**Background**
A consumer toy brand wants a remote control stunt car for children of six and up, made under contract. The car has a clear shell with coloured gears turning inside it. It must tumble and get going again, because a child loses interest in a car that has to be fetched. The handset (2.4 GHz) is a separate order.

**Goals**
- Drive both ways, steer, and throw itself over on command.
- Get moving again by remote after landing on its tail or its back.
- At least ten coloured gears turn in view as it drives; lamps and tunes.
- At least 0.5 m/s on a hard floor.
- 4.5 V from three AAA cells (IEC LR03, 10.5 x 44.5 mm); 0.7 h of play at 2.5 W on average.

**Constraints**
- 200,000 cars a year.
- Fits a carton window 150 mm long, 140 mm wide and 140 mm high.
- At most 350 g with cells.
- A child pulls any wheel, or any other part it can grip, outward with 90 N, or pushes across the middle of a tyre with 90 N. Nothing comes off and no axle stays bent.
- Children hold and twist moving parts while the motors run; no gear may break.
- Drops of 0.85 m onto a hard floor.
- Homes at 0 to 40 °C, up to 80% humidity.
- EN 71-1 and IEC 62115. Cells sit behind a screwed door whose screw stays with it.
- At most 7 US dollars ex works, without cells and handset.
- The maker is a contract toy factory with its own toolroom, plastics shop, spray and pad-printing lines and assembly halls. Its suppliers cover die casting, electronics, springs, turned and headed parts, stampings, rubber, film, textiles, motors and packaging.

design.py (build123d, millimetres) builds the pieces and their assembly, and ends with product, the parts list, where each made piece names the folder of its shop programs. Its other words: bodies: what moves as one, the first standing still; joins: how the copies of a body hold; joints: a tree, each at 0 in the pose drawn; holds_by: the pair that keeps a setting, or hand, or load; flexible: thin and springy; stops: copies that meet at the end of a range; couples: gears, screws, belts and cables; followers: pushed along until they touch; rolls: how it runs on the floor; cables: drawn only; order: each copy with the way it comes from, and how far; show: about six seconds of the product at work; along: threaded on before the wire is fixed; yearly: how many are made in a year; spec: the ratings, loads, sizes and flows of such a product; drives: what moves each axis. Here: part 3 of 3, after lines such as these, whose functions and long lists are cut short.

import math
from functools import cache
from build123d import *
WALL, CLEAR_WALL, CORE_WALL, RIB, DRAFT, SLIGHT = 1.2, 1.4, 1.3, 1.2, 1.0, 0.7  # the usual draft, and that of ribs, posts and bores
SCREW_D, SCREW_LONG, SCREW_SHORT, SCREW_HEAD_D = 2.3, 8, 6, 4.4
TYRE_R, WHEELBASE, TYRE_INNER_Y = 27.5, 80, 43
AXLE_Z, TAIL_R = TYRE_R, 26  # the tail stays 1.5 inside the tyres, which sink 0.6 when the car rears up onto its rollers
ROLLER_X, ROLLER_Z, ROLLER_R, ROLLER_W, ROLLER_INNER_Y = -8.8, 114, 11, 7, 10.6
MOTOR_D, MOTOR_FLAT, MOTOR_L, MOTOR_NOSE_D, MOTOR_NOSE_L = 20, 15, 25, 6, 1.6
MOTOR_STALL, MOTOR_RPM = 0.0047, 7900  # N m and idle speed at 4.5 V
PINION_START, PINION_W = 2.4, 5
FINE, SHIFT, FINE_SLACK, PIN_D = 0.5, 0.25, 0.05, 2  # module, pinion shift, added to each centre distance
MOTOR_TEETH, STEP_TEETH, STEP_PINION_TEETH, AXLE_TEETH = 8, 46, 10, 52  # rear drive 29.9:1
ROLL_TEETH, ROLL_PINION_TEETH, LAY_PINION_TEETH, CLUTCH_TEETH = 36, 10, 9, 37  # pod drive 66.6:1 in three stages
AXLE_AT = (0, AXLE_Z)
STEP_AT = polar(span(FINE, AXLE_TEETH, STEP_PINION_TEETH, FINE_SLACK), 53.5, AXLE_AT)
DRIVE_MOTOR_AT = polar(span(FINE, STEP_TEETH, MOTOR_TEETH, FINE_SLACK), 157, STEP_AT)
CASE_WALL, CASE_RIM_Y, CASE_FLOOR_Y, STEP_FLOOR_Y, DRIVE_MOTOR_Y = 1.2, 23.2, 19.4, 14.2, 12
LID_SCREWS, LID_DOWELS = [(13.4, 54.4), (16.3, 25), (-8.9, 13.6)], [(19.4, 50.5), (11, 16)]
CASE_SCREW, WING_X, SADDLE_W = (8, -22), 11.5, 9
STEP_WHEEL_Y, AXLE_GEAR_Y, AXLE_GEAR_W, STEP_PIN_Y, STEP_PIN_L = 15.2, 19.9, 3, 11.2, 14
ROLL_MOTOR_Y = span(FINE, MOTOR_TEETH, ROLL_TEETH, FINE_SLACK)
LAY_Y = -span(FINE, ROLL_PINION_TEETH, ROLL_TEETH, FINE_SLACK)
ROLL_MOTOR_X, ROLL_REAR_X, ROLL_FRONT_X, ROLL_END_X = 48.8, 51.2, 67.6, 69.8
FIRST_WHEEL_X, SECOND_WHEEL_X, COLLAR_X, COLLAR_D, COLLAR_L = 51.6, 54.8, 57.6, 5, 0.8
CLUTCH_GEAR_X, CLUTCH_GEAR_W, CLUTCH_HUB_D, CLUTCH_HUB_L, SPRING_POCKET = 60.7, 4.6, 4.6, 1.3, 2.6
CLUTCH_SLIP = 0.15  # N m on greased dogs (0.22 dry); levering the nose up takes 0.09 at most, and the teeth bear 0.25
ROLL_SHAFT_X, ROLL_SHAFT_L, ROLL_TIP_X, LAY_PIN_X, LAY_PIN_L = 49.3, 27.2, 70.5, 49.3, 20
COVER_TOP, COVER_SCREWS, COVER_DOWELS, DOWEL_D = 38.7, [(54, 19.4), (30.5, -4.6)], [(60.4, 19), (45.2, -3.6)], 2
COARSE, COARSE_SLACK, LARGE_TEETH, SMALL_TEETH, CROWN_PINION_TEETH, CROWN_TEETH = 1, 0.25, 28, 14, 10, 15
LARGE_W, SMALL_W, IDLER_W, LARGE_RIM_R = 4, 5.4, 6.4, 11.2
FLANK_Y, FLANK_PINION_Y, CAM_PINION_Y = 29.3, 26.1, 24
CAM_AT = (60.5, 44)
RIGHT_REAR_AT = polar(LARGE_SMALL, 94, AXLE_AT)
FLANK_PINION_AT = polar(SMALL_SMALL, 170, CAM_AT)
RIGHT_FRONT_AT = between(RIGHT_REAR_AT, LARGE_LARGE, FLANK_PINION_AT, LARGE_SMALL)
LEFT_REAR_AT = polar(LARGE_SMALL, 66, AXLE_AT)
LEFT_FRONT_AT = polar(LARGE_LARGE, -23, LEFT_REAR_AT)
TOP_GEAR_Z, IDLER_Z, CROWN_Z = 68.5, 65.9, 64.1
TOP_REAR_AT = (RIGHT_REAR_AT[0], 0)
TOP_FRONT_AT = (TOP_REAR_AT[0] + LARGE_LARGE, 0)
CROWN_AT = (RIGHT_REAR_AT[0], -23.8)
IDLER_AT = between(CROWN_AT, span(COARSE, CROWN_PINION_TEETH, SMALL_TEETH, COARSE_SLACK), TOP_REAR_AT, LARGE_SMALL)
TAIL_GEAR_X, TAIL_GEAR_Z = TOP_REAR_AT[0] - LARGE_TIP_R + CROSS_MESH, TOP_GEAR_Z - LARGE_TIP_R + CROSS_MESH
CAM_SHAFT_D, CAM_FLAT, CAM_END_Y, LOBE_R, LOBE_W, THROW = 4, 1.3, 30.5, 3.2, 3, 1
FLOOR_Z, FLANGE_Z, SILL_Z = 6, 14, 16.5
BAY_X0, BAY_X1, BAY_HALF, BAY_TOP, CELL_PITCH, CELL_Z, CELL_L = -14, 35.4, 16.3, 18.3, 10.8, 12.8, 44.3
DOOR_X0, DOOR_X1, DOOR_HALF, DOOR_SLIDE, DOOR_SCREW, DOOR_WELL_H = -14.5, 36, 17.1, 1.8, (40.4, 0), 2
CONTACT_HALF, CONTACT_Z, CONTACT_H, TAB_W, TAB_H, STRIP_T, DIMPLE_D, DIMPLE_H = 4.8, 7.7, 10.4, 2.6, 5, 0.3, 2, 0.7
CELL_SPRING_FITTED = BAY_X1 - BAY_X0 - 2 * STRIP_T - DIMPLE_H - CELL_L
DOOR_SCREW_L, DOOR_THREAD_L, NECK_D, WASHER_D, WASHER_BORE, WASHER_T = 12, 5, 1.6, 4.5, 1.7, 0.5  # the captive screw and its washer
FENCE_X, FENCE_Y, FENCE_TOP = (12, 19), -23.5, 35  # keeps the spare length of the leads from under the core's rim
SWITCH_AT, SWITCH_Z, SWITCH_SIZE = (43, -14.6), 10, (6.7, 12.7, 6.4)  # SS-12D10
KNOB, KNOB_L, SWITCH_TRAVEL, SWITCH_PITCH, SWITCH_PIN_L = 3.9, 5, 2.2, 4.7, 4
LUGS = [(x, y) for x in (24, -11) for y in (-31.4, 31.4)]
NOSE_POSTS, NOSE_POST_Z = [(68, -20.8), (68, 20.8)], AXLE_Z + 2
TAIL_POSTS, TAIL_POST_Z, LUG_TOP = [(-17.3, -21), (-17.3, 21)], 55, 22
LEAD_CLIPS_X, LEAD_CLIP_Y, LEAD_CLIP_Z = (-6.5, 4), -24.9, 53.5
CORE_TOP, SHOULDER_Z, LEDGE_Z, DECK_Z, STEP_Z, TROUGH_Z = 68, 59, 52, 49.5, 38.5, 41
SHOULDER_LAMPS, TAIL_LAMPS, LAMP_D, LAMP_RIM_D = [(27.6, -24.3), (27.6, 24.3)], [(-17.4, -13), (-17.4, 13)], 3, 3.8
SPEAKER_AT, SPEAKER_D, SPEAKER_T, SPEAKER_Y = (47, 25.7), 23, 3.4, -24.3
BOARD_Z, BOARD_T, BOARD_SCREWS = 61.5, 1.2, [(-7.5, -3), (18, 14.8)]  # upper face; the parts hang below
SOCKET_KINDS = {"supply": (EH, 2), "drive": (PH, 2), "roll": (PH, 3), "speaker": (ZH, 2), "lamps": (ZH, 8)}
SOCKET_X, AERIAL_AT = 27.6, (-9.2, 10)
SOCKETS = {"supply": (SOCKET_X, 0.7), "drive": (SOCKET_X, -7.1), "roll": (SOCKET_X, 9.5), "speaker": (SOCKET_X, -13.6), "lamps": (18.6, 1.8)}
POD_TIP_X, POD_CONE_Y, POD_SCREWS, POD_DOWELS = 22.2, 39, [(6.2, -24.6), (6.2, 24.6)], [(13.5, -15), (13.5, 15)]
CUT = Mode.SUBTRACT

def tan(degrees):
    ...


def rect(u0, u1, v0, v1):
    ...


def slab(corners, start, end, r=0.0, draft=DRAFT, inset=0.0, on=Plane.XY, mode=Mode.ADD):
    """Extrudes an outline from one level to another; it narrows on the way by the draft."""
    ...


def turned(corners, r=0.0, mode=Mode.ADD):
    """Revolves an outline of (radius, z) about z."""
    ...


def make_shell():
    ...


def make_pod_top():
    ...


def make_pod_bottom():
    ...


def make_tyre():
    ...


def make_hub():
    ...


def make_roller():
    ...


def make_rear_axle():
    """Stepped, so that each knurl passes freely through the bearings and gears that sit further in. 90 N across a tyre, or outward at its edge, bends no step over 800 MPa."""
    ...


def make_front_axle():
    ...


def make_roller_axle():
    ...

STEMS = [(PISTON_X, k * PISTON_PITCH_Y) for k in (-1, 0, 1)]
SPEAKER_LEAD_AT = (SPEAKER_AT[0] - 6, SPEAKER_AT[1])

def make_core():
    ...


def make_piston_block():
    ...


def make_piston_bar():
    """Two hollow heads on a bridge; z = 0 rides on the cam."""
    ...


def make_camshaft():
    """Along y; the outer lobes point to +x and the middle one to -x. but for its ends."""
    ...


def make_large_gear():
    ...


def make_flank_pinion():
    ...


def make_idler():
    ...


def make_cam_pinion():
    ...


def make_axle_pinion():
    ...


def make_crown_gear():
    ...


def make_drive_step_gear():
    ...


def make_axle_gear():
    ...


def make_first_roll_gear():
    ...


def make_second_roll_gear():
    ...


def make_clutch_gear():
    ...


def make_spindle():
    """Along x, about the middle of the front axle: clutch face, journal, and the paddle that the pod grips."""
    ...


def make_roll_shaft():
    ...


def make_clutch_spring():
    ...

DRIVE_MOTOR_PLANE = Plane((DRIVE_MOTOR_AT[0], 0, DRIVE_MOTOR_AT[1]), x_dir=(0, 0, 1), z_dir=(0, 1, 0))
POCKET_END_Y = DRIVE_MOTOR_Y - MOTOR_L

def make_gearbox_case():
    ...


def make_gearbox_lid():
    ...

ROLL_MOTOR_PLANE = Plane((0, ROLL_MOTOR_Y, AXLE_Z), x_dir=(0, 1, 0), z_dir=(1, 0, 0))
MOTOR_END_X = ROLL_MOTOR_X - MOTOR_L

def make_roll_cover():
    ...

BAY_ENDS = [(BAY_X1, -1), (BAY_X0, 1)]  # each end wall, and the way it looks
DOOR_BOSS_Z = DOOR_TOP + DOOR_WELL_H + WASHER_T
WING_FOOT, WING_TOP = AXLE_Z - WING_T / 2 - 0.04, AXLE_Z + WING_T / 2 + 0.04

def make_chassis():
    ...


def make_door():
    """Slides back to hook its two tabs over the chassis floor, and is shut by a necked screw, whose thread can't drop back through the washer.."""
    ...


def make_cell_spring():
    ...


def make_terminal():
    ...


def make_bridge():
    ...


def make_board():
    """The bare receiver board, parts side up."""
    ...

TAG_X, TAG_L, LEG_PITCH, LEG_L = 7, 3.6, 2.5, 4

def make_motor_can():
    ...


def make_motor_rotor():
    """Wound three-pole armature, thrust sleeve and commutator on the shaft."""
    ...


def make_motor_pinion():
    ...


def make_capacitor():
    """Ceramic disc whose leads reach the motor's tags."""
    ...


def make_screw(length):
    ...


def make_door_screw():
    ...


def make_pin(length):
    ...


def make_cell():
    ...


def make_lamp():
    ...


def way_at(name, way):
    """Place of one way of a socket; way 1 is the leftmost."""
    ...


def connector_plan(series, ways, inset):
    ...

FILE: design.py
def make_socket(series, ways):
    """JST top-entry header, with the slot that keys its plug."""
    width, height = series[1], series[3]
    with BuildPart() as socket:
        slab(connector_plan(series, ways, 0), 0, height, draft=0)
        slab(connector_plan(series, ways, 0.5), 1.5, height, draft=0, mode=CUT)
        slab(rect(-width, 0, -0.55, 0.55), 2, height, draft=0, mode=CUT)
    return socket.part


def make_plug(series, ways):
    width, height, mated = series[1], *series[3:]
    with BuildPart() as plug:
        slab(connector_plan(series, ways, 0.49), 1.5, height, draft=0)
        slab(connector_plan(series, ways, 0.05), height, mated, draft=0)
        slab(rect(0.05 - width / 2, 0, -0.45, 0.45), 2.2, height, draft=0)
    return plug.part


def make_aerial():
    """A quarter wave of stiff insulated wire: up from the board, and along the rear wall."""
    with BuildLine() as path:
        FilletPolyline((*AERIAL_AT, 0), (*AERIAL_AT, 3.4), (-12, 3, 3.4), (-12, -9.4, 3.4), (-2.4, -9.4, 3.4), radius=2.4)
    with BuildPart() as aerial:
        sweep(Face(Wire.make_circle(0.4, Plane((*AERIAL_AT, 0)))), path.wire())
    return aerial.part


def make_washer():
    with BuildPart() as washer:
        turned(rect(WASHER_BORE / 2, WASHER_D / 2, 0, WASHER_T))
    return washer.part


def make_speaker():
    with BuildPart() as speaker:
        r = SPEAKER_D / 2
        turned([(0, 0), (r - 0.3, 0), (r, 0.3), (r, SPEAKER_T), (r - 1, SPEAKER_T), (r - 1.6, SPEAKER_T - 0.6), (4, SPEAKER_T - 1), (2.5, SPEAKER_T - 0.3, 4), (0, SPEAKER_T - 0.3)])
    return speaker.part


def make_switch_case():
    w, l, h = SWITCH_SIZE
    with BuildPart() as case:
        slab(rect(-w / 2, w / 2, -l / 2, l / 2), 0, h, draft=0)
        slab(rect(-KNOB / 2 - 0.1, KNOB / 2 + 0.1, -(KNOB + SWITCH_TRAVEL) / 2, (KNOB + SWITCH_TRAVEL) / 2), 0, 0.5, draft=0, mode=CUT)
        slab(rect(-KNOB / 2 - 0.7, KNOB / 2 + 0.7, -(KNOB + SWITCH_TRAVEL) / 2, (KNOB + SWITCH_TRAVEL) / 2), 0.5, 2.2, draft=0, mode=CUT)
        for y in (-SWITCH_PITCH, 0, SWITCH_PITCH):
            slab(rect(-0.4, 0.4, y - 0.65, y + 0.65), h, h + SWITCH_PIN_L, draft=0)
    return case.part


def make_switch_knob():
    with BuildPart() as knob:
        slab(rect(-KNOB / 2, KNOB / 2, -KNOB / 2, KNOB / 2), -KNOB_L, 0.6, draft=0)
        slab(rect(-KNOB / 2 - 0.6, KNOB / 2 + 0.6, -KNOB / 2, KNOB / 2), 0.55, 2.1, draft=0)
    return knob.part


# ---- Where things stand
UP, DOWN, AHEAD, BACK, LEFT, RIGHT = (0, 0, 1), (0, 0, -1), (1, 0, 0), (-1, 0, 0), (0, 1, 0), (0, -1, 0)


def stand(at, axis, turn=0.0):
    """A piece with its z along the axis."""
    return Plane(at, x_dir=(0, 1, 0) if axis[0] else (1, 0, 0), z_dir=axis).location * Rot(0, 0, turn)


def meshing(mate, mate_teeth, at, axis, teeth, contact=None):
    """A gear, turned so that its teeth fall between its mate's."""
    own = stand(at, axis)
    spots = Plane(mate).to_local_coords(Vector(contact or at)), Plane(own).to_local_coords(Vector(contact or mate.position))
    a, b = (math.degrees(math.atan2(p.Y, p.X)) for p in spots)
    sense = math.copysign(1, Plane(mate * Rot(0, 0, a)).y_dir.dot(Plane(own * Rot(0, 0, b)).y_dir))
    return stand(at, axis, b + sense * (0.5 - a * mate_teeth / 360) * 360 / teeth)


def across(at, y):
    return at[0], y, at[1]


def along(x, y=0):
    return x, y, AXLE_Z


FRONT_AXLE_AT = along(WHEELBASE)
CAM_TURN = -90  # the outer pistons stand at the top of their stroke
cam_pinion_right = stand(across(CAM_AT, -CAM_PINION_Y), RIGHT, -CAM_TURN)
cam_pinion_left = stand(across(CAM_AT, CAM_PINION_Y), LEFT, -CAM_TURN)
flank_pinion = meshing(cam_pinion_right, SMALL_TEETH, across(FLANK_PINION_AT, -FLANK_PINION_Y), RIGHT, SMALL_TEETH)
right_front = meshing(flank_pinion, SMALL_TEETH, across(RIGHT_FRONT_AT, -FLANK_Y), RIGHT, LARGE_TEETH)
right_rear = meshing(right_front, LARGE_TEETH, across(RIGHT_REAR_AT, -FLANK_Y), RIGHT, LARGE_TEETH)
axle_pinion_right = meshing(right_rear, LARGE_TEETH, across(AXLE_AT, -FLANK_Y), RIGHT, SMALL_TEETH)
axle_pinion_left = stand(across(AXLE_AT, FLANK_Y), LEFT)
left_rear = meshing(axle_pinion_left, SMALL_TEETH, across(LEFT_REAR_AT, FLANK_Y), LEFT, LARGE_TEETH)
left_front = meshing(left_rear, LARGE_TEETH, across(LEFT_FRONT_AT, FLANK_Y), LEFT, LARGE_TEETH)
crown = meshing(right_rear, LARGE_TEETH, (*CROWN_AT, CROWN_Z), UP, CROWN_TEETH, (CROWN_AT[0], -FLANK_Y - LARGE_W / 2, CROWN_Z))
idler = meshing(crown, CROWN_PINION_TEETH, (*IDLER_AT, IDLER_Z), UP, SMALL_TEETH)
top_rear = meshing(idler, SMALL_TEETH, (*TOP_REAR_AT, TOP_GEAR_Z), UP, LARGE_TEETH)
top_front = meshing(top_rear, LARGE_TEETH, (*TOP_FRONT_AT, TOP_GEAR_Z), UP, LARGE_TEETH)
tail_gear = meshing(top_rear, LARGE_TEETH, (TAIL_GEAR_X, 0, TAIL_GEAR_Z), BACK, LARGE_TEETH, (TAIL_GEAR_X, 0, TOP_GEAR_Z))
axle_gear = stand(across(AXLE_AT, AXLE_GEAR_Y), LEFT)
step = meshing(axle_gear, AXLE_TEETH, across(STEP_AT, STEP_WHEEL_Y), LEFT, STEP_PINION_TEETH)
drive_pinion = meshing(step, STEP_TEETH, across(DRIVE_MOTOR_AT, DRIVE_MOTOR_Y + PINION_START), LEFT, MOTOR_TEETH)
clutch = stand(along(CLUTCH_GEAR_X), AHEAD)
second_roll = meshing(clutch, CLUTCH_TEETH, along(SECOND_WHEEL_X, LAY_Y), AHEAD, LAY_PINION_TEETH)
first_roll = meshing(second_roll, ROLL_TEETH, along(FIRST_WHEEL_X), AHEAD, ROLL_PINION_TEETH)
roll_pinion = meshing(first_roll, ROLL_TEETH, along(ROLL_MOTOR_X + PINION_START + 0.2, ROLL_MOTOR_Y), AHEAD, MOTOR_TEETH)
MOTORS = [DRIVE_MOTOR_PLANE.offset(DRIVE_MOTOR_Y).location, ROLL_MOTOR_PLANE.offset(ROLL_MOTOR_X).location]
WHEELS = [stand((x, side * TYRE_INNER_Y, AXLE_Z), (0, side, 0)) for x in (0, WHEELBASE) for side in (-1, 1)]
PISTON_Z = [CAM_AT[1] + LOBE_R + (THROW if y else -THROW) for _, y in STEMS]
# each cell's minus end: the wall that it faces, and the way to its plus end
MINUS_ENDS = [(BAY_X0, -CELL_PITCH, 1), (BAY_X1, 0, -1), (BAY_X0, CELL_PITCH, 1)]
CELL_SPRINGS = [stand((x + way * STRIP_T, y, CELL_Z), (way, 0, 0)) for x, y, way in MINUS_ENDS]
CELLS = [place * Pos(0, 0, CELL_SPRING_FITTED) for place in CELL_SPRINGS]
PARTS_Z = BOARD_Z - BOARD_T
on_end = lambda x, way, y: Plane((x, y, CONTACT_Z), x_dir=(0, way, 0), z_dir=(way, 0, 0)).location
DRIVE_RATIO = STEP_TEETH / MOTOR_TEETH * AXLE_TEETH / STEP_PINION_TEETH
ROLL_RATIO = ROLL_TEETH / MOTOR_TEETH * ROLL_TEETH / ROLL_PINION_TEETH * CLUTCH_TEETH / LAY_PINION_TEETH
DRIVE_STALL, ROLL_STALL = MOTOR_STALL * DRIVE_RATIO * 0.75, MOTOR_STALL * ROLL_RATIO * 0.7

if __name__ == "__main__":
    tyre, hub, roller, large, can, rotor, pinion = make_tyre(), make_hub(), make_roller(), make_large_gear(), make_motor_can(), make_motor_rotor(), make_motor_pinion()
    bar, cam_pinion, axle_pinion, terminal, bridge, cell, lamp, capacitor = make_piston_bar(), make_cam_pinion(), make_axle_pinion(), make_terminal(), make_bridge(), make_cell(), make_lamp(), make_capacitor()
    cell_spring, screw, short_screw = make_cell_spring(), make_screw(SCREW_LONG), make_screw(SCREW_SHORT)
    socket, plug = ({name: stand((*SOCKETS[name], PARTS_Z), DOWN) * make(*kind) for name, kind in SOCKET_KINDS.items()} for make in (make_socket, make_plug))
    assembly = Compound(children=[
        Location() * make_chassis(),  # Chassis-1
        Location() * make_core(),  # Core-1
        Location() * make_shell(),  # Shell-1
        Location() * make_piston_block(),  # Piston block-1
        Location() * make_roll_cover(),  # Pod drive cover-1
        Location() * make_gearbox_case(),  # Gearbox case-1
        Location() * make_gearbox_lid(),  # Gearbox lid-1
        Location() * make_door(),  # Battery door-1
        *[place * can for place in MOTORS],  # Motor can
        *[place * rotor for place in MOTORS],  # Motor rotor
        *[place * Pos(0, 0, -MOTOR_L - TAG_L + 0.6) * capacitor for place in MOTORS],  # Suppressor capacitor
        *[place * pinion for place in (drive_pinion, roll_pinion)],  # Motor pinion
        step * make_drive_step_gear(),  # Drive step gear-1
        stand(across(STEP_AT, STEP_PIN_Y), LEFT) * make_pin(STEP_PIN_L),  # Step gear pin-1
        axle_gear * make_axle_gear(),  # Axle gear-1
        stand(along(0), LEFT) * make_rear_axle(),  # Rear axle-1
        stand(FRONT_AXLE_AT, LEFT) * make_front_axle(),  # Front axle-1
        *[place * hub for place in WHEELS],  # Wheel hub
        *[place * tyre for place in WHEELS],  # Tyre
        first_roll * make_first_roll_gear(),  # First roll gear-1
        second_roll * make_second_roll_gear(),  # Second roll gear-1
        stand(along(LAY_PIN_X, LAY_Y), AHEAD) * make_pin(LAY_PIN_L),  # Lay pin-1
        clutch * make_clutch_gear(),  # Clutch gear-1
        stand(along(COLLAR_X + COLLAR_L), AHEAD) * make_clutch_spring(),  # Clutch spring-1

        stand(along(ROLL_SHAFT_X), AHEAD) * make_roll_shaft(),  # Roll shaft-1
        Location(FRONT_AXLE_AT) * make_spindle(),  # Pod spindle-1
        Location(FRONT_AXLE_AT) * make_pod_top(),  # Pod top-1
        Location(FRONT_AXLE_AT, (180, 0, 0)) * make_pod_bottom(),  # Pod bottom-1
        stand((ROLLER_X, 0, ROLLER_Z), LEFT) * make_roller_axle(),  # Roller axle-1
        *[stand((ROLLER_X, side * ROLLER_INNER_Y, ROLLER_Z), (0, side, 0), 25) * roller for side in (-1, 1)],  # Tail roller
        *[place * axle_pinion for place in (axle_pinion_right, axle_pinion_left)],  # Axle pinion
        *[place * large for place in (right_rear, top_front)],  # Green gear
        *[place * large for place in (right_front, left_rear, tail_gear)],  # Red gear
        *[place * large for place in (left_front, top_rear)],  # Yellow gear
        flank_pinion * make_flank_pinion(),  # Flank pinion-1
        crown * make_crown_gear(),  # Crown gear-1
        idler * make_idler(),  # Idler gear-1
        cam_pinion_right * cam_pinion,  # Yellow cam pinion-1
        cam_pinion_left * cam_pinion,  # Green cam pinion-1
        Location(across(CAM_AT, 0), (0, CAM_TURN, 0)) * make_camshaft(),  # Camshaft-1
        Location((*STEMS[0], PISTON_Z[0])) * bar,  # Green piston bar-1
        Location((*STEMS[1], PISTON_Z[1])) * bar,  # Yellow piston bar-1
        Location((*STEMS[2], PISTON_Z[2])) * bar,  # Red piston bar-1
        *[on_end(x, way, way * CELL_PITCH) * terminal for x, way in BAY_ENDS],  # Terminal contact
        *[on_end(x, way, -way * CELL_PITCH / 2) * bridge for x, way in BAY_ENDS],  # Bridge contact
        *[place * cell_spring for place in CELL_SPRINGS],  # Cell spring
        *[place * cell for place in CELLS],  # Cell
        Location((*SWITCH_AT, SWITCH_Z)) * make_switch_case(),  # Power switch-1
        Location((SWITCH_AT[0], SWITCH_AT[1] + SWITCH_TRAVEL / 2, SWITCH_Z)) * make_switch_knob(),  # Switch knob-1
        Location((0, 0, BOARD_Z), (180, 0, 0)) * make_board(),  # Receiver board-1
        Location((0, 0, BOARD_Z)) * make_aerial(),  # Aerial-1
        socket["supply"],  # Supply socket-1
        plug["supply"],  # Supply plug-1
        socket["drive"],  # Socket-1
        plug["drive"],  # Plug-1
        socket["roll"],  # Pod socket-1
        plug["roll"],  # Pod plug-1
        socket["speaker"],  # Speaker socket-1
        plug["speaker"],  # Speaker plug-1
        socket["lamps"],  # Lamp socket-1
        plug["lamps"],  # Lamp plug-1
        stand(across(SPEAKER_AT, SPEAKER_Y), RIGHT) * make_speaker(),  # Speaker-1
        Location((*SHOULDER_LAMPS[0], LEDGE_Z - CORE_WALL - 1)) * lamp,  # Red LED-1
        Location((*SHOULDER_LAMPS[1], LEDGE_Z - CORE_WALL - 1)) * lamp,  # Green LED-1
        *[Location((*at, STEP_Z - CORE_WALL - 1), (0, 0, 90)) * lamp for at in TAIL_LAMPS],  # Blue LED
        *[stand(across(at, CASE_RIM_Y + CASE_WALL), LEFT) * short_screw for at in LID_SCREWS],  # Short screw
        *[stand((*at, PARTS_Z), DOWN) * short_screw for at in BOARD_SCREWS],  # Short screw
        stand((*CASE_SCREW, WING_TOP), UP) * screw,  # Screw-1
        *[stand((*at, AXLE_Z + WALL), UP) * screw for at in COVER_SCREWS],  # Screw
        *[stand((*at, FLANGE_Z - WALL), DOWN) * screw for at in LUGS],  # Screw
        *[stand((*at, AXLE_Z - RIB), DOWN) * screw for at in NOSE_POSTS],  # Screw
        *[stand((*at, TAIL_POST_Z - CORE_WALL), DOWN) * screw for at in TAIL_POSTS],  # Screw
        *[stand((WHEELBASE + x, y, AXLE_Z - CLEAR_WALL), DOWN) * screw for x, y in POD_SCREWS],  # Screw
        stand((*DOOR_SCREW, FLOOR_Z + DOOR_WELL_H), DOWN) * make_door_screw(),  # Door screw-1
        Location((*DOOR_SCREW, DOOR_BOSS_Z - WASHER_T)) * make_washer(),  # Retaining washer-1
    ])


# ---- The product
TEAL, GREEN, YELLOW, RED, BLACK, WHITE = "#0aa3bf plastic", "#8fe01e plastic", "#e8b80c plastic", "#d01c24 plastic", "black plastic", "white plastic"
POM, SHAFT_STEEL = "acetal (POM)", "bolt steel 23MnB4"
CLEAR_ABS = "ABS"  # its transparent grade, MABS
MOTOR = "130 brushed DC motor 4.5 V, 7900 rpm, 4.7 mN m and 1.7 A at stall"
SWITCH = "slide switch SS-12D10, SPDT 2 A, 12.7 x 6.7"


def made(folder, material, finish):
    return {"folder": folder, "material": material, "finish": finish}


def copies(name, first, last):
    return [f"{name}-{k}" for k in range(first, last + 1)]


def hinge(name, at, axis, on="frame", **more):
    return {"name": name, "type": "hinge", "on": on, "moves": name, "at": at, "axis": axis, **more}


def put(names, way, travel):
    return {"put": [names] if isinstance(names, str) else names, "from": way, "travel": travel}


def group(name, first, *steps):
    return {"group": name, "steps": [{"put": [first] if isinstance(first, str) else first}, *steps]}


# joint, its place and axis, the joint that drives it, turns for one of those, its gear and the driver's
TRAIN = [
    ("drive step gear", step, LEFT, "rear axle", -AXLE_TEETH / STEP_PINION_TEETH, "Drive step gear-1", "Axle gear-1"),
    ("drive rotor", drive_pinion, LEFT, "drive step gear", -STEP_TEETH / MOTOR_TEETH, "Motor pinion-1", "Drive step gear-1"),
    ("second roll gear", second_roll, AHEAD, "pod", -CLUTCH_TEETH / LAY_PINION_TEETH, "Second roll gear-1", "Clutch gear-1"),
    ("first roll gear", first_roll, AHEAD, "second roll gear", -ROLL_TEETH / ROLL_PINION_TEETH, "First roll gear-1", "Second roll gear-1"),
    ("roll rotor", roll_pinion, AHEAD, "first roll gear", -ROLL_TEETH / MOTOR_TEETH, "Motor pinion-2", "First roll gear-1"),
    ("right rear gear", right_rear, LEFT, "rear axle", -SMALL_TEETH / LARGE_TEETH, "Green gear-1", "Axle pinion-1"),
    ("right front gear", right_front, LEFT, "right rear gear", -1, "Red gear-1", "Green gear-1"),
    ("flank pinion", flank_pinion, LEFT, "right front gear", -LARGE_TEETH / SMALL_TEETH, "Flank pinion-1", "Red gear-1"),
    ("camshaft", cam_pinion_right, LEFT, "flank pinion", -1, "Yellow cam pinion-1", "Flank pinion-1"),
    ("left rear gear", left_rear, LEFT, "rear axle", -SMALL_TEETH / LARGE_TEETH, "Red gear-2", "Axle pinion-2"),
    ("left front gear", left_front, LEFT, "left rear gear", -1, "Yellow gear-1", "Red gear-2"),
    ("crown gear", crown, UP, "right rear gear", LARGE_TEETH / CROWN_TEETH, "Crown gear-1", "Green gear-1"),
    ("idler gear", idler, UP, "crown gear", -CROWN_PINION_TEETH / SMALL_TEETH, "Idler gear-1", "Crown gear-1"),
    ("top rear gear", top_rear, UP, "idler gear", -SMALL_TEETH / LARGE_TEETH, "Yellow gear-2", "Idler gear-1"),
    ("top front gear", top_front, UP, "top rear gear", -1, "Green gear-2", "Yellow gear-2"),
    ("tail gear", tail_gear, AHEAD, "top rear gear", 1, "Red gear-3", "Yellow gear-2")]
PISTONS = [(f"{colour.lower()} pistons", f"{colour} piston bar-1", (*at, z)) for colour, at, z in zip(("Green", "Yellow", "Red"), STEMS, PISTON_Z)]
SNAPPED = [("Green gear-1", RIGHT), ("Red gear-1", RIGHT), ("Flank pinion-1", RIGHT), ("Red gear-2", LEFT), ("Yellow gear-1", LEFT), ("Red gear-3", BACK), ("Yellow gear-2", UP), ("Green gear-2", UP)]
LAMPS = ["Red LED-1", "Green LED-1", "Blue LED-1", "Blue LED-2"]
CONTACTS = [*copies("Terminal contact", 1, 2), *copies("Bridge contact", 1, 2)]
SPRUNG = [("Cell spring-1", "Bridge contact-2"), ("Cell spring-2", "Bridge contact-1"), ("Cell spring-3", "Terminal contact-2")]
HEADERS = ["Supply socket-1", "Socket-1", "Pod socket-1", "Speaker socket-1", "Lamp socket-1"]
PLUGS = ["Supply plug-1", "Plug-1", "Pod plug-1", "Speaker plug-1", "Lamp plug-1"]

# ---- Leads
# Those from the chassis are long enough to be plugged in while the core lies upside down beside it, and lie folded once it is closed
POWER_WIRE, SIGNAL_WIRE, BEND = 1.2, 0.8, 3.4  # 26 and 30 AWG; bend radius in diameters


def lead(d, colour, *corners):
    """A wire that runs straight from corner to corner and is bent round each."""
    spots = [Vector(p) for p in corners]
    ways = [(b - a).normalized() for a, b in zip(spots, spots[1:])]
    stops = [(spots[0], ways[0])]
    for spot, into, out in zip(spots[1:], ways, ways[1:]):
        reach = BEND * d * tan(into.get_angle(out) / 2)
        stops += [(spot - into * reach, into), (spot + out * reach, out)]
    stops.append((spots[-1], ways[-1]))
    return {"d": d, "finish": f"{colour} plastic", "through": [["frame", [round(v, 2) for v in at], [round(v, 3) for v in way]] for at, way in stops]}


def into_plug(name, way, z):
    """The last corner of a lead, at height z under its way of a plug, and its end in that plug."""
    series = SOCKET_KINDS[name][0]
    return (*way_at(name, way), z), (*way_at(name, way), PARTS_Z - series[4])


def down_from(at, z):
    return at, (*at[:2], z)


def folded(x, z):
    """The spare length of a lead that comes in at height z: to and fro across the car, inside the fence."""
    right, left = FOLD_Y
    low, middle, top = FOLD_Z
    return (x, right, z), (x, right, low), (x, left, low), (x, left, middle), (x, right, middle), (x, right, top)


def drive_lead(tag, colour, way, z):
    """Forward outside the folds, and once round over the pod motor."""
    y = way_at("drive", way)[1]
    return lead(POWER_WIRE, colour, tag, (tag[0], FENCE_Y - 1, tag[2]), (22, FENCE_Y - 1, z), (22, FOLD_Y[1], z), (36, FOLD_Y[1], z), (36, y, z), *into_plug("drive", way, z))


def tail_lamp_lead(k, leg, colour):
    """Across behind the gearbox, up the right wall, forward through the tongues, and over to the plug: nowhere under the gearbox."""
    rise, y, z = -11.6 + 0.9 * k, LEAD_CLIP_Y - 0.45 - 0.85 * (k % 2), LEAD_CLIP_Z + 3.2 - 0.9 * k
    low, way = 29.2 - 0.9 * k, 6 - k
    behind = [(leg[0], TAIL_LAMPS[0][1] + 3, low)] if leg[1] > 0 else []
    return lead(SIGNAL_WIRE, colour, *down_from(leg, low), *behind, (rise, y, low), (rise, y, z), (12.8 - k, y, z), (12.8 - k, way_at("lamps", way)[1], LAMP_LEAD_Z), *into_plug("lamps", way, LAMP_LEAD_Z))


TAB_Z, SWITCH_PIN_Z = CONTACT_Z + CONTACT_H + TAB_H - 0.6, SWITCH_Z + SWITCH_SIZE[2] + SWITCH_PIN_L
FOLD_X, FOLD_Y, FOLD_Z, LAMP_LEAD_Z = [12.6 + 1.4 * k for k in range(4)], (FENCE_Y + 1, 11), (31, 39.5, 48), 51.5
DRIVE_TAGS = [(DRIVE_MOTOR_AT[0], POCKET_END_Y - TAG_L, DRIVE_MOTOR_AT[1] + side * TAG_X) for side in (-1, 1)]
ROLL_TAGS = [(MOTOR_END_X - TAG_L + 0.8, ROLL_MOTOR_Y + side * TAG_X, AXLE_Z - 1) for side in (-1, 1)]
SHOULDER_LEGS = [(x + side * LEG_PITCH / 2, y, LEDGE_Z - CORE_WALL - 1 - LEG_L) for x, y in SHOULDER_LAMPS for side in (-1, 1)]
TAIL_LEGS = [(x, y + side * LEG_PITCH / 2, STEP_Z - CORE_WALL - 1 - LEG_L) for x, y in TAIL_LAMPS for side in (-1, 1)]
SPEAKER_PADS = [(SPEAKER_LEAD_AT[0] + side, SPEAKER_Y, SPEAKER_LEAD_AT[1]) for side in (-1, 1)]
CABLES = [
    # cells to switch, switch to board, and the return
    lead(POWER_WIRE, "red", (BAY_X1, -CELL_PITCH, TAB_Z), (SWITCH_AT[0] - 0.4, SWITCH_AT[1], SWITCH_PIN_Z - 0.6)),
    lead(POWER_WIRE, "red", *down_from((SWITCH_AT[0], SWITCH_AT[1] + SWITCH_PITCH, SWITCH_PIN_Z), 25), (FOLD_X[3], SWITCH_AT[1] + SWITCH_PITCH, TAB_Z), *folded(FOLD_X[3], TAB_Z), *into_plug("supply", 2, FOLD_Z[2])),
    lead(POWER_WIRE, "black", (BAY_X0 + STRIP_T, CELL_PITCH, TAB_Z), (FOLD_X[2], CELL_PITCH, TAB_Z), *folded(FOLD_X[2], TAB_Z), *into_plug("supply", 1, FOLD_Z[2])),
    # motors
    *(drive_lead(*wire) for wire in zip(DRIVE_TAGS, ("blue", "white"), (2, 1), (37.5, 39))),
    lead(POWER_WIRE, "orange", *down_from(ROLL_TAGS[0], 20.4), *folded(FOLD_X[1], 20.4), *into_plug("roll", 3, FOLD_Z[2])),
    lead(POWER_WIRE, "grey", *down_from(ROLL_TAGS[1], 20.4), *folded(FOLD_X[0], 20.4), *into_plug("roll", 1, FOLD_Z[2] - 1)),
    # speaker
    *(lead(SIGNAL_WIRE, "white", pad, (pad[0], -19.5, pad[2]), (pad[0], -19.5, 31), *into_plug("speaker", way, 42)) for pad, way in zip(SPEAKER_PADS, (2, 1))),
    # shoulder lamps
    *(lead(SIGNAL_WIRE, colour, *down_from(leg, 42.6), *down_from((x, y, 42.6), z), *into_plug("lamps", way, z))
      for leg, colour, way, (x, y, z) in zip(SHOULDER_LEGS, ("red", "black") * 2, (8, 7, 1, 2), ((23.6, -19, 51.5), (24.8, -19, 50.5), (24.4, 18, 51.5), (25.4, 18, 50.5)))),
    # tail lamps
    *(tail_lamp_lead(k, leg, colour) for k, (leg, colour) in enumerate(zip(TAIL_LEGS, ("red", "black") * 2))),
]

product = {
    "name": "Remote control toy stunt car with clear shell and display gears",
    "yearly": 200000,
    "pieces": {
        "Chassis": made("chassis", "ABS", TEAL),
        "Core": made("core", "ABS", TEAL),
        "Shell": made("shell", CLEAR_ABS, "clear"),
        "Piston block": made("piston_block", "ABS", TEAL),
        "Pod drive cover": made("roll_cover", "ABS", TEAL),
        "Gearbox case": made("gearbox_case", "ABS", TEAL),
        "Gearbox lid": made("gearbox_lid", "ABS", TEAL),
        "Battery door": made("door", "ABS", TEAL),
        "Pod top": made("pod_top", CLEAR_ABS, "clear"),
        "Pod bottom": made("pod_bottom", CLEAR_ABS, "clear"),
        "Tyre": made("tyre", "TPE", TEAL),
        "Wheel hub": made("hub", "ABS", BLACK),
        "Tail roller": made("roller", "ABS", TEAL),
        "Rear axle": made("rear_axle", SHAFT_STEEL, "nickel"),
        "Front axle": made("front_axle", SHAFT_STEEL, "nickel"),
        "Roller axle": made("roller_axle", SHAFT_STEEL, "nickel"),
        "Roll shaft": made("roll_shaft", SHAFT_STEEL, "nickel"),
        "Drive step gear": made("drive_step_gear", "PA6", WHITE),
        "Axle gear": made("axle_gear", POM, WHITE),
        "First roll gear": made("first_roll_gear", "PA6", WHITE),
        "Second roll gear": made("second_roll_gear", POM, WHITE),
        "Clutch gear": made("clutch_gear", "PA6", WHITE),
        "Pod spindle": made("spindle", POM, WHITE),
        "Clutch spring": made("clutch_spring", "spring steel", "steel"),
        "Axle pinion": made("axle_pinion", POM, WHITE),
        "Green gear": made("large_gear", "PA6", GREEN),
        "Red gear": made("large_gear", "PA6", RED),
        "Yellow gear": made("large_gear", "PA6", YELLOW),
        "Flank pinion": made("flank_pinion", POM, GREEN),
        "Crown gear": made("crown_gear", POM, YELLOW),
        "Idler gear": made("idler", "PA6", YELLOW),
        "Yellow cam pinion": made("cam_pinion", "PA6", YELLOW),
        "Green cam pinion": made("cam_pinion", "PA6", GREEN),
        "Camshaft": made("camshaft", POM, RED),
        "Green piston bar": made("piston_bar", "ABS", GREEN),
        "Yellow piston bar": made("piston_bar", "ABS", YELLOW),
        "Red piston bar": made("piston_bar", "ABS", RED),
        "Terminal contact": made("terminal", "steel DC01", "nickel"),
        "Bridge contact": made("bridge", "steel DC01", "nickel"),
        "Cell spring": made("cell_spring", "spring steel", "nickel"),
        "Receiver board": made("board", "FR4", "green"),
        "Motor can": {"bought": MOTOR, "finish": "zinc steel", "material": "steel", "grams": 11},
        "Motor rotor": {"bought": MOTOR, "finish": "steel", "material": "steel", "grams": 6},
        "Motor pinion": {"bought": "motor pinion, module 0.5, 8 teeth, for a 2 mm shaft", "finish": WHITE, "material": POM, "grams": 0.07},
        "Suppressor capacitor": {"bought": "ceramic disc capacitor 100 nF 50 V, motor suppression", "finish": "orange", "material": "ceramic", "grams": 0.1},
        "Step gear pin": {"bought": f"ISO2338 {PIN_D}x{STEP_PIN_L}"},
        "Lay pin": {"bought": f"ISO2338 {PIN_D}x{LAY_PIN_L}"},
        "Cell": {"bought": "CELL AAA", "grams": 11.5},
        "Power switch": {"bought": SWITCH, "finish": "steel", "material": "steel", "grams": 1.3},
        "Switch knob": {"bought": SWITCH, "finish": BLACK, "material": "PA6", "grams": 0.1},
        "Speaker": {"bought": "mylar speaker 23 mm, 32 ohm 0.25 W", "finish": BLACK, "material": "ABS", "grams": 2.2},
        "Aerial": {"bought": "insulated solid copper wire 0.8 mm, 31 mm long", "finish": "yellow plastic", "material": "copper", "grams": 0.06},
        "Supply socket": {"bought": "JST EH header B2B-EH-A, 2 ways, 3 A", "finish": WHITE, "material": "PA6", "grams": 0.15},
        "Supply plug": {"bought": "JST EH housing EHR-2 with crimp contacts", "finish": WHITE, "material": "PA6", "grams": 0.17},
        "Socket": {"bought": "JST PH header B2B-PH-K, 2 ways, 2 A", "finish": WHITE, "material": "PA6", "grams": 0.15},
        "Plug": {"bought": "JST PH housing PHR-2 with crimp contacts", "finish": WHITE, "material": "PA6", "grams": 0.15},
        "Pod socket": {"bought": "JST PH header B3B-PH-K, 3 ways, 2 A", "finish": WHITE, "material": "PA6", "grams": 0.2},
        "Pod plug": {"bought": "JST PH housing PHR-3 with two crimp contacts", "finish": WHITE, "material": "PA6", "grams": 0.18},
        "Speaker socket": {"bought": "JST ZH header B2B-ZR, 2 ways, 1 A", "finish": WHITE, "material": "PA6", "grams": 0.07},
        "Speaker plug": {"bought": "JST ZH housing ZHR-2 with crimp contacts", "finish": WHITE, "material": "PA6", "grams": 0.06},
        "Lamp socket": {"bought": "JST ZH header B8B-ZR, 8 ways, 1 A", "finish": WHITE, "material": "PA6", "grams": 0.2},
        "Lamp plug": {"bought": "JST ZH housing ZHR-8 with crimp contacts", "finish": WHITE, "material": "PA6", "grams": 0.2},
        "Retaining washer": {"bought": f"polyamide screw retaining washer {WASHER_BORE} x {WASHER_D} x {WASHER_T}", "finish": WHITE, "material": "PA6", "grams": 0.007, "flexible": True},
        "Red LED": {"bought": "LED 3", "finish": "red"},
        "Green LED": {"bought": "LED 3", "finish": "green"},
        "Blue LED": {"bought": "LED 3", "finish": "blue"},
        "Screw": {"bought": f"TAPPING {SCREW_D}x{SCREW_LONG}"},
        "Short screw": {"bought": f"TAPPING {SCREW_D}x{SCREW_SHORT}"},
        "Door screw": {"bought": f"captive pan-head screw for plastics {SCREW_D} x {DOOR_SCREW_L}, {DOOR_THREAD_L} mm of thread on a {NECK_D} mm neck", "finish": "zinc steel", "material": "steel", "grams": 0.4,
                       "threads": [{"male": True, "d": SCREW_D, "pitch": -1, "from": [0, 0, DOOR_THREAD_L - DOOR_SCREW_L], "to": [0, 0, -DOOR_SCREW_L]}]},
    },
    "bodies": {
        "frame": ["Chassis-1"],
        **{name: [own] for name, _, _, _, _, own, _ in TRAIN},
        "rear axle": ["Rear axle-1", "Axle gear-1", *copies("Axle pinion", 1, 2), *copies("Wheel hub", 1, 2), *copies("Tyre", 1, 2)],
        "drive rotor": ["Motor rotor-1", "Motor pinion-1"],
        "pod": ["Pod spindle-1", "Roll shaft-1", "Clutch gear-1", "Clutch spring-1", "Pod top-1", "Pod bottom-1", *copies("Screw", 12, 13)],  # the clutch gear is held by its sprung dogs, and slips under an overload
        "roll rotor": ["Motor rotor-2", "Motor pinion-2"],
        "front axle": ["Front axle-1", *copies("Wheel hub", 3, 4), *copies("Tyre", 3, 4)],
        "tail rollers": ["Roller axle-1", *copies("Tail roller", 1, 2)],
        "camshaft": ["Camshaft-1", "Yellow cam pinion-1", "Green cam pinion-1"],
        **{name: [own] for name, own, _ in PISTONS},
        "switch": ["Switch knob-1"],
    },
    "joins": [
        *([f"Tyre-{k}", f"Wheel hub-{k}", "press"] for k in range(1, 5)),  # stretched over the drum, with a lip behind it
        *([name, "Rear axle-1", "press"] for name in ("Axle gear-1", *copies("Axle pinion", 1, 2), *copies("Wheel hub", 1, 2))),
        *([name, "Front axle-1", "press"] for name in copies("Wheel hub", 3, 4)),
        *([name, "Roller axle-1", "press"] for name in copies("Tail roller", 1, 2)),
        *([f"Motor pinion-{k}", f"Motor rotor-{k}", "press"] for k in (1, 2)),
        *([f"Suppressor capacitor-{k}", f"Motor can-{k}", "solder"] for k in (1, 2)),
        ["Pod spindle-1", "Roll shaft-1", "press"],
        ["Yellow cam pinion-1", "Camshaft-1", "press"], ["Green cam pinion-1", "Camshaft-1", "press"],
        *([name, "Core-1", "glue"] for name in ("Piston block-1", "Speaker-1", *LAMPS)),
        ["Power switch-1", "Chassis-1", "press"],  # a light fit that only places it; the legs of the pod drive cover keep it down
        ["Retaining washer-1", "Battery door-1", "press"],
        *([name, "Chassis-1", "glue"] for name in CONTACTS),  # they sit in grooves; a spot of hot melt keeps them from sliding out
        *([spring, plate, "solder"] for spring, plate in SPRUNG),
        *([name, "Receiver board-1", "solder"] for name in (*HEADERS, "Aerial-1")),
        *([plug, header, "press"] for plug, header in zip(PLUGS, HEADERS)),  # JST's friction lock, parted by hand
        *([name, "Core-1", "snap"] for name, _ in SNAPPED),
    ],
    "joints": [
        hinge("rear axle", along(0), LEFT),
        hinge("pod", FRONT_AXLE_AT, AHEAD),
        hinge("front axle", FRONT_AXLE_AT, LEFT, on="pod"),
        hinge("tail rollers", (ROLLER_X, 0, ROLLER_Z), LEFT),
        *(hinge(name, tuple(place.position), axis) for name, place, axis, *_ in TRAIN),
        *({"name": name, "type": "slide", "on": "frame", "moves": name, "at": at, "axis": UP, "range": [-2 * THROW, 0] if at[1] else [0, 2 * THROW]} for name, _, at in PISTONS),
        {"name": "switch", "type": "slide", "on": "frame", "moves": "switch", "at": (*SWITCH_AT, SWITCH_Z), "axis": LEFT, "range": [-SWITCH_TRAVEL, 0], "holds_by": ["Switch knob-1", "Power switch-1"]},
    ],
    "stops": [{"joint": "switch", "at": at, "between": ["Switch knob-1", "Power switch-1"]} for at in (-SWITCH_TRAVEL, 0)],
    "couples": [{"follows": name, "drive": drive, "ratio": ratio, "between": [own, other]} for name, _, _, drive, ratio, own, other in TRAIN],
    "followers": [{"joint": name, "between": [own, "Camshaft-1"], "toward": -1} for name, own, _ in PISTONS],
    "rolls": {"along": AHEAD, "wheels": [["rear axle", "Tyre-1", "Tyre-2"], ["front axle", "Tyre-3", "Tyre-4"]], "driven_by": "rear axle"},
    # The gears pass 75% and 70%; rated is a quarter of the stall torque, near the motor's best efficiency
    # The rear axle has its peak (1.7 A) when it is reversed at speed, and two thirds of that from rest; the pod's peak is where its clutch slips
    "drives": [{"joint": joint, "by": [f"Motor can-{k}", f"Motor rotor-{k}"], "rated": round(stall / 4, 3), "peak": round(min(stall, slip), 3), "speed": round(MOTOR_RPM * 6 / ratio)}
               for k, joint, ratio, stall, slip in ((1, "rear axle", DRIVE_RATIO, DRIVE_STALL, math.inf), (2, "pod", ROLL_RATIO, ROLL_STALL, CLUTCH_SLIP))],
    # One source: three AAA cells, 4.5 V behind 0.9 ohm, through the slide switch to the board's supply socket (J1, JST EH) and its resettable fuse (1.5 A hold).
    # It gives 1 A in play, and 1.8 A with both motors stalled.
    # 4.5 V: two DRV8837 bridges of 1.8 A (drive motor on J2, PH of 2 ways; pod motor on J3, PH of 3), the speaker (J4, ZH of 2) and the lamps (J5, ZH of 8).
    # Each motor has a resettable fuse of its own (0.5 A hold, 1 A trip): it draws 0.3 to 0.4 A in play, and 1.1 A stalled.
    # 3.3 V, 20 mA, from a regulator behind a diode and its own 100 uF: controller and 2.4 GHz receiver, whose aerial is a 31 mm wire.
    # Starting both motors on cells of 1.2 V leaves it 2.05 V of the 1.9 V that it needs; in a reversal the controller eases the bridges off when it sinks to 2.4 V.
    # There are no brakes, encoders or sensors; the switch cuts everything.
    # The handset, and the firmware that plays the tunes, watches its supply and stops both motors when the signal is lost, are left out
    "cables": CABLES,
    "order": [
        group("contact 1", "Bridge contact-2", put("Cell spring-1", AHEAD, 5)),
        group("contact 2", "Bridge contact-1", put("Cell spring-2", BACK, 5)),
        group("contact 3", "Terminal contact-2", put("Cell spring-3", AHEAD, 5)),
        {"put": ["Chassis-1"]},
        *(put(name, DOWN, 20) for name in ("@contact 1", "@contact 2", "@contact 3", "Terminal contact-1")),
        put(["Power switch-1", "Switch knob-1"], UP, 30),
        group("roll motor", ["Motor can-2", "Motor rotor-2"], put("Motor pinion-2", AHEAD, 10), put("Suppressor capacitor-2", BACK, 8)),
        group("lay gear", "Second roll gear-1", put("Lay pin-1", AHEAD, 22)),
        group("roll shaft", "Roll shaft-1", put("Clutch spring-1", AHEAD, 20), put("Clutch gear-1", AHEAD, 17), put("Pod spindle-1", AHEAD, 13), put("First roll gear-1", BACK, 10)),
        group("pod drive", "@roll shaft", put("@lay gear", RIGHT, 10), put("@roll motor", LEFT, 14)),  # meshed in a nest, and set down together
        put("@pod drive", UP, 22),
        put("Pod drive cover-1", UP, 15), put(copies("Screw", 2, 3), UP, 20),
        group("drive motor", ["Motor can-1", "Motor rotor-1"], put("Motor pinion-1", LEFT, 10)),
        group("rear axle", "Rear axle-1", put("Axle gear-1", LEFT, 45)),
        group("rear gearbox", "Gearbox case-1", put("@drive motor", LEFT, 45), put("Suppressor capacitor-1", RIGHT, 8), put("Step gear pin-1", LEFT, 15), put("Drive step gear-1", LEFT, 15), put("@rear axle", LEFT, 85), put("Gearbox lid-1", LEFT, 48), put(copies("Short screw", 1, 3), LEFT, 8)),
        put("@rear gearbox", UP, 25), put("Screw-1", UP, 35),
        group("board", "Receiver board-1", put(HEADERS, DOWN, 5), put("Aerial-1", UP, 5)),
        # the core is fitted out upside down beside the chassis, within reach of the three long pairs of leads
        group("core", "Core-1", put(LAMPS, DOWN, 42), put("Speaker-1", RIGHT, 12), put("@board", DOWN, 50), put(copies("Short screw", 4, 5), DOWN, 55), put(PLUGS, DOWN, 50)),
        put("@core", UP, 46), put(copies("Screw", 4, 7), DOWN, 16),
        group("camshaft", "Camshaft-1", put("Yellow cam pinion-1", RIGHT, 8), put("Green cam pinion-1", LEFT, 8)),
        put("@camshaft", UP, 16), put([own for _, own, _ in PISTONS], UP, 15), put("Piston block-1", UP, 25),
        put("Axle pinion-1", RIGHT, 30), put("Axle pinion-2", LEFT, 30),
        *(put(name, way, 10) for name, way in SNAPPED if way != UP),
        put("Crown gear-1", UP, 16), put("Idler gear-1", UP, 12),
        *(put(name, way, 10) for name, way in SNAPPED if way == UP),
        group("shell", "Shell-1", put("Roller axle-1", LEFT, 28), put("Tail roller-1", RIGHT, 8), put("Tail roller-2", LEFT, 8)),
        put("@shell", UP, 62), put(copies("Screw", 8, 11), DOWN, 58),
        put("Pod bottom-1", DOWN, 8), put("Front axle-1", UP, 8), put("Pod top-1", UP, 10), put(copies("Screw", 12, 13), DOWN, 22),
        *(group(f"wheel {k}", f"Wheel hub-{k}", put(f"Tyre-{k}", way, 22)) for k, way in enumerate((RIGHT, LEFT) * 2, 1)),
        *(put(f"@wheel {k}", way, 20) for k, way in enumerate((RIGHT, LEFT) * 2, 1)),
        put(copies("Cell", 1, 3), DOWN, 14),
        group("door", "Battery door-1", put("Retaining washer-1", UP, 3)),
        {"put": ["@door"], "path": [(DOOR_SLIDE - 0.1, 0, 0), (0, 0, -6)]}, put("Door screw-1", DOWN, 15),  # its thread is screwed through the thin washer once, which springs back round the neck
    ],
    "show": [{"light": True, "seconds": 0.3}, {"move": {"rear axle": 540}, "seconds": 2.2}, {"move": {"pod": 360}, "seconds": 1.5}, {"move": {"rear axle": 0}, "seconds": 2}],
    "spec": {"grams": 304, "size": [135, 126, 125], "volts": 4.5, "watts": 2.5, "run_hours": 0.7, "use": "toy",
             "loads": [{"joint": "rear axle", "newton_metres": round(DRIVE_STALL, 3)}, *({"on": name, "newtons": 90, "way": RIGHT} for name in ("Wheel hub-1", "Wheel hub-3", "Tail roller-1"))]},
}
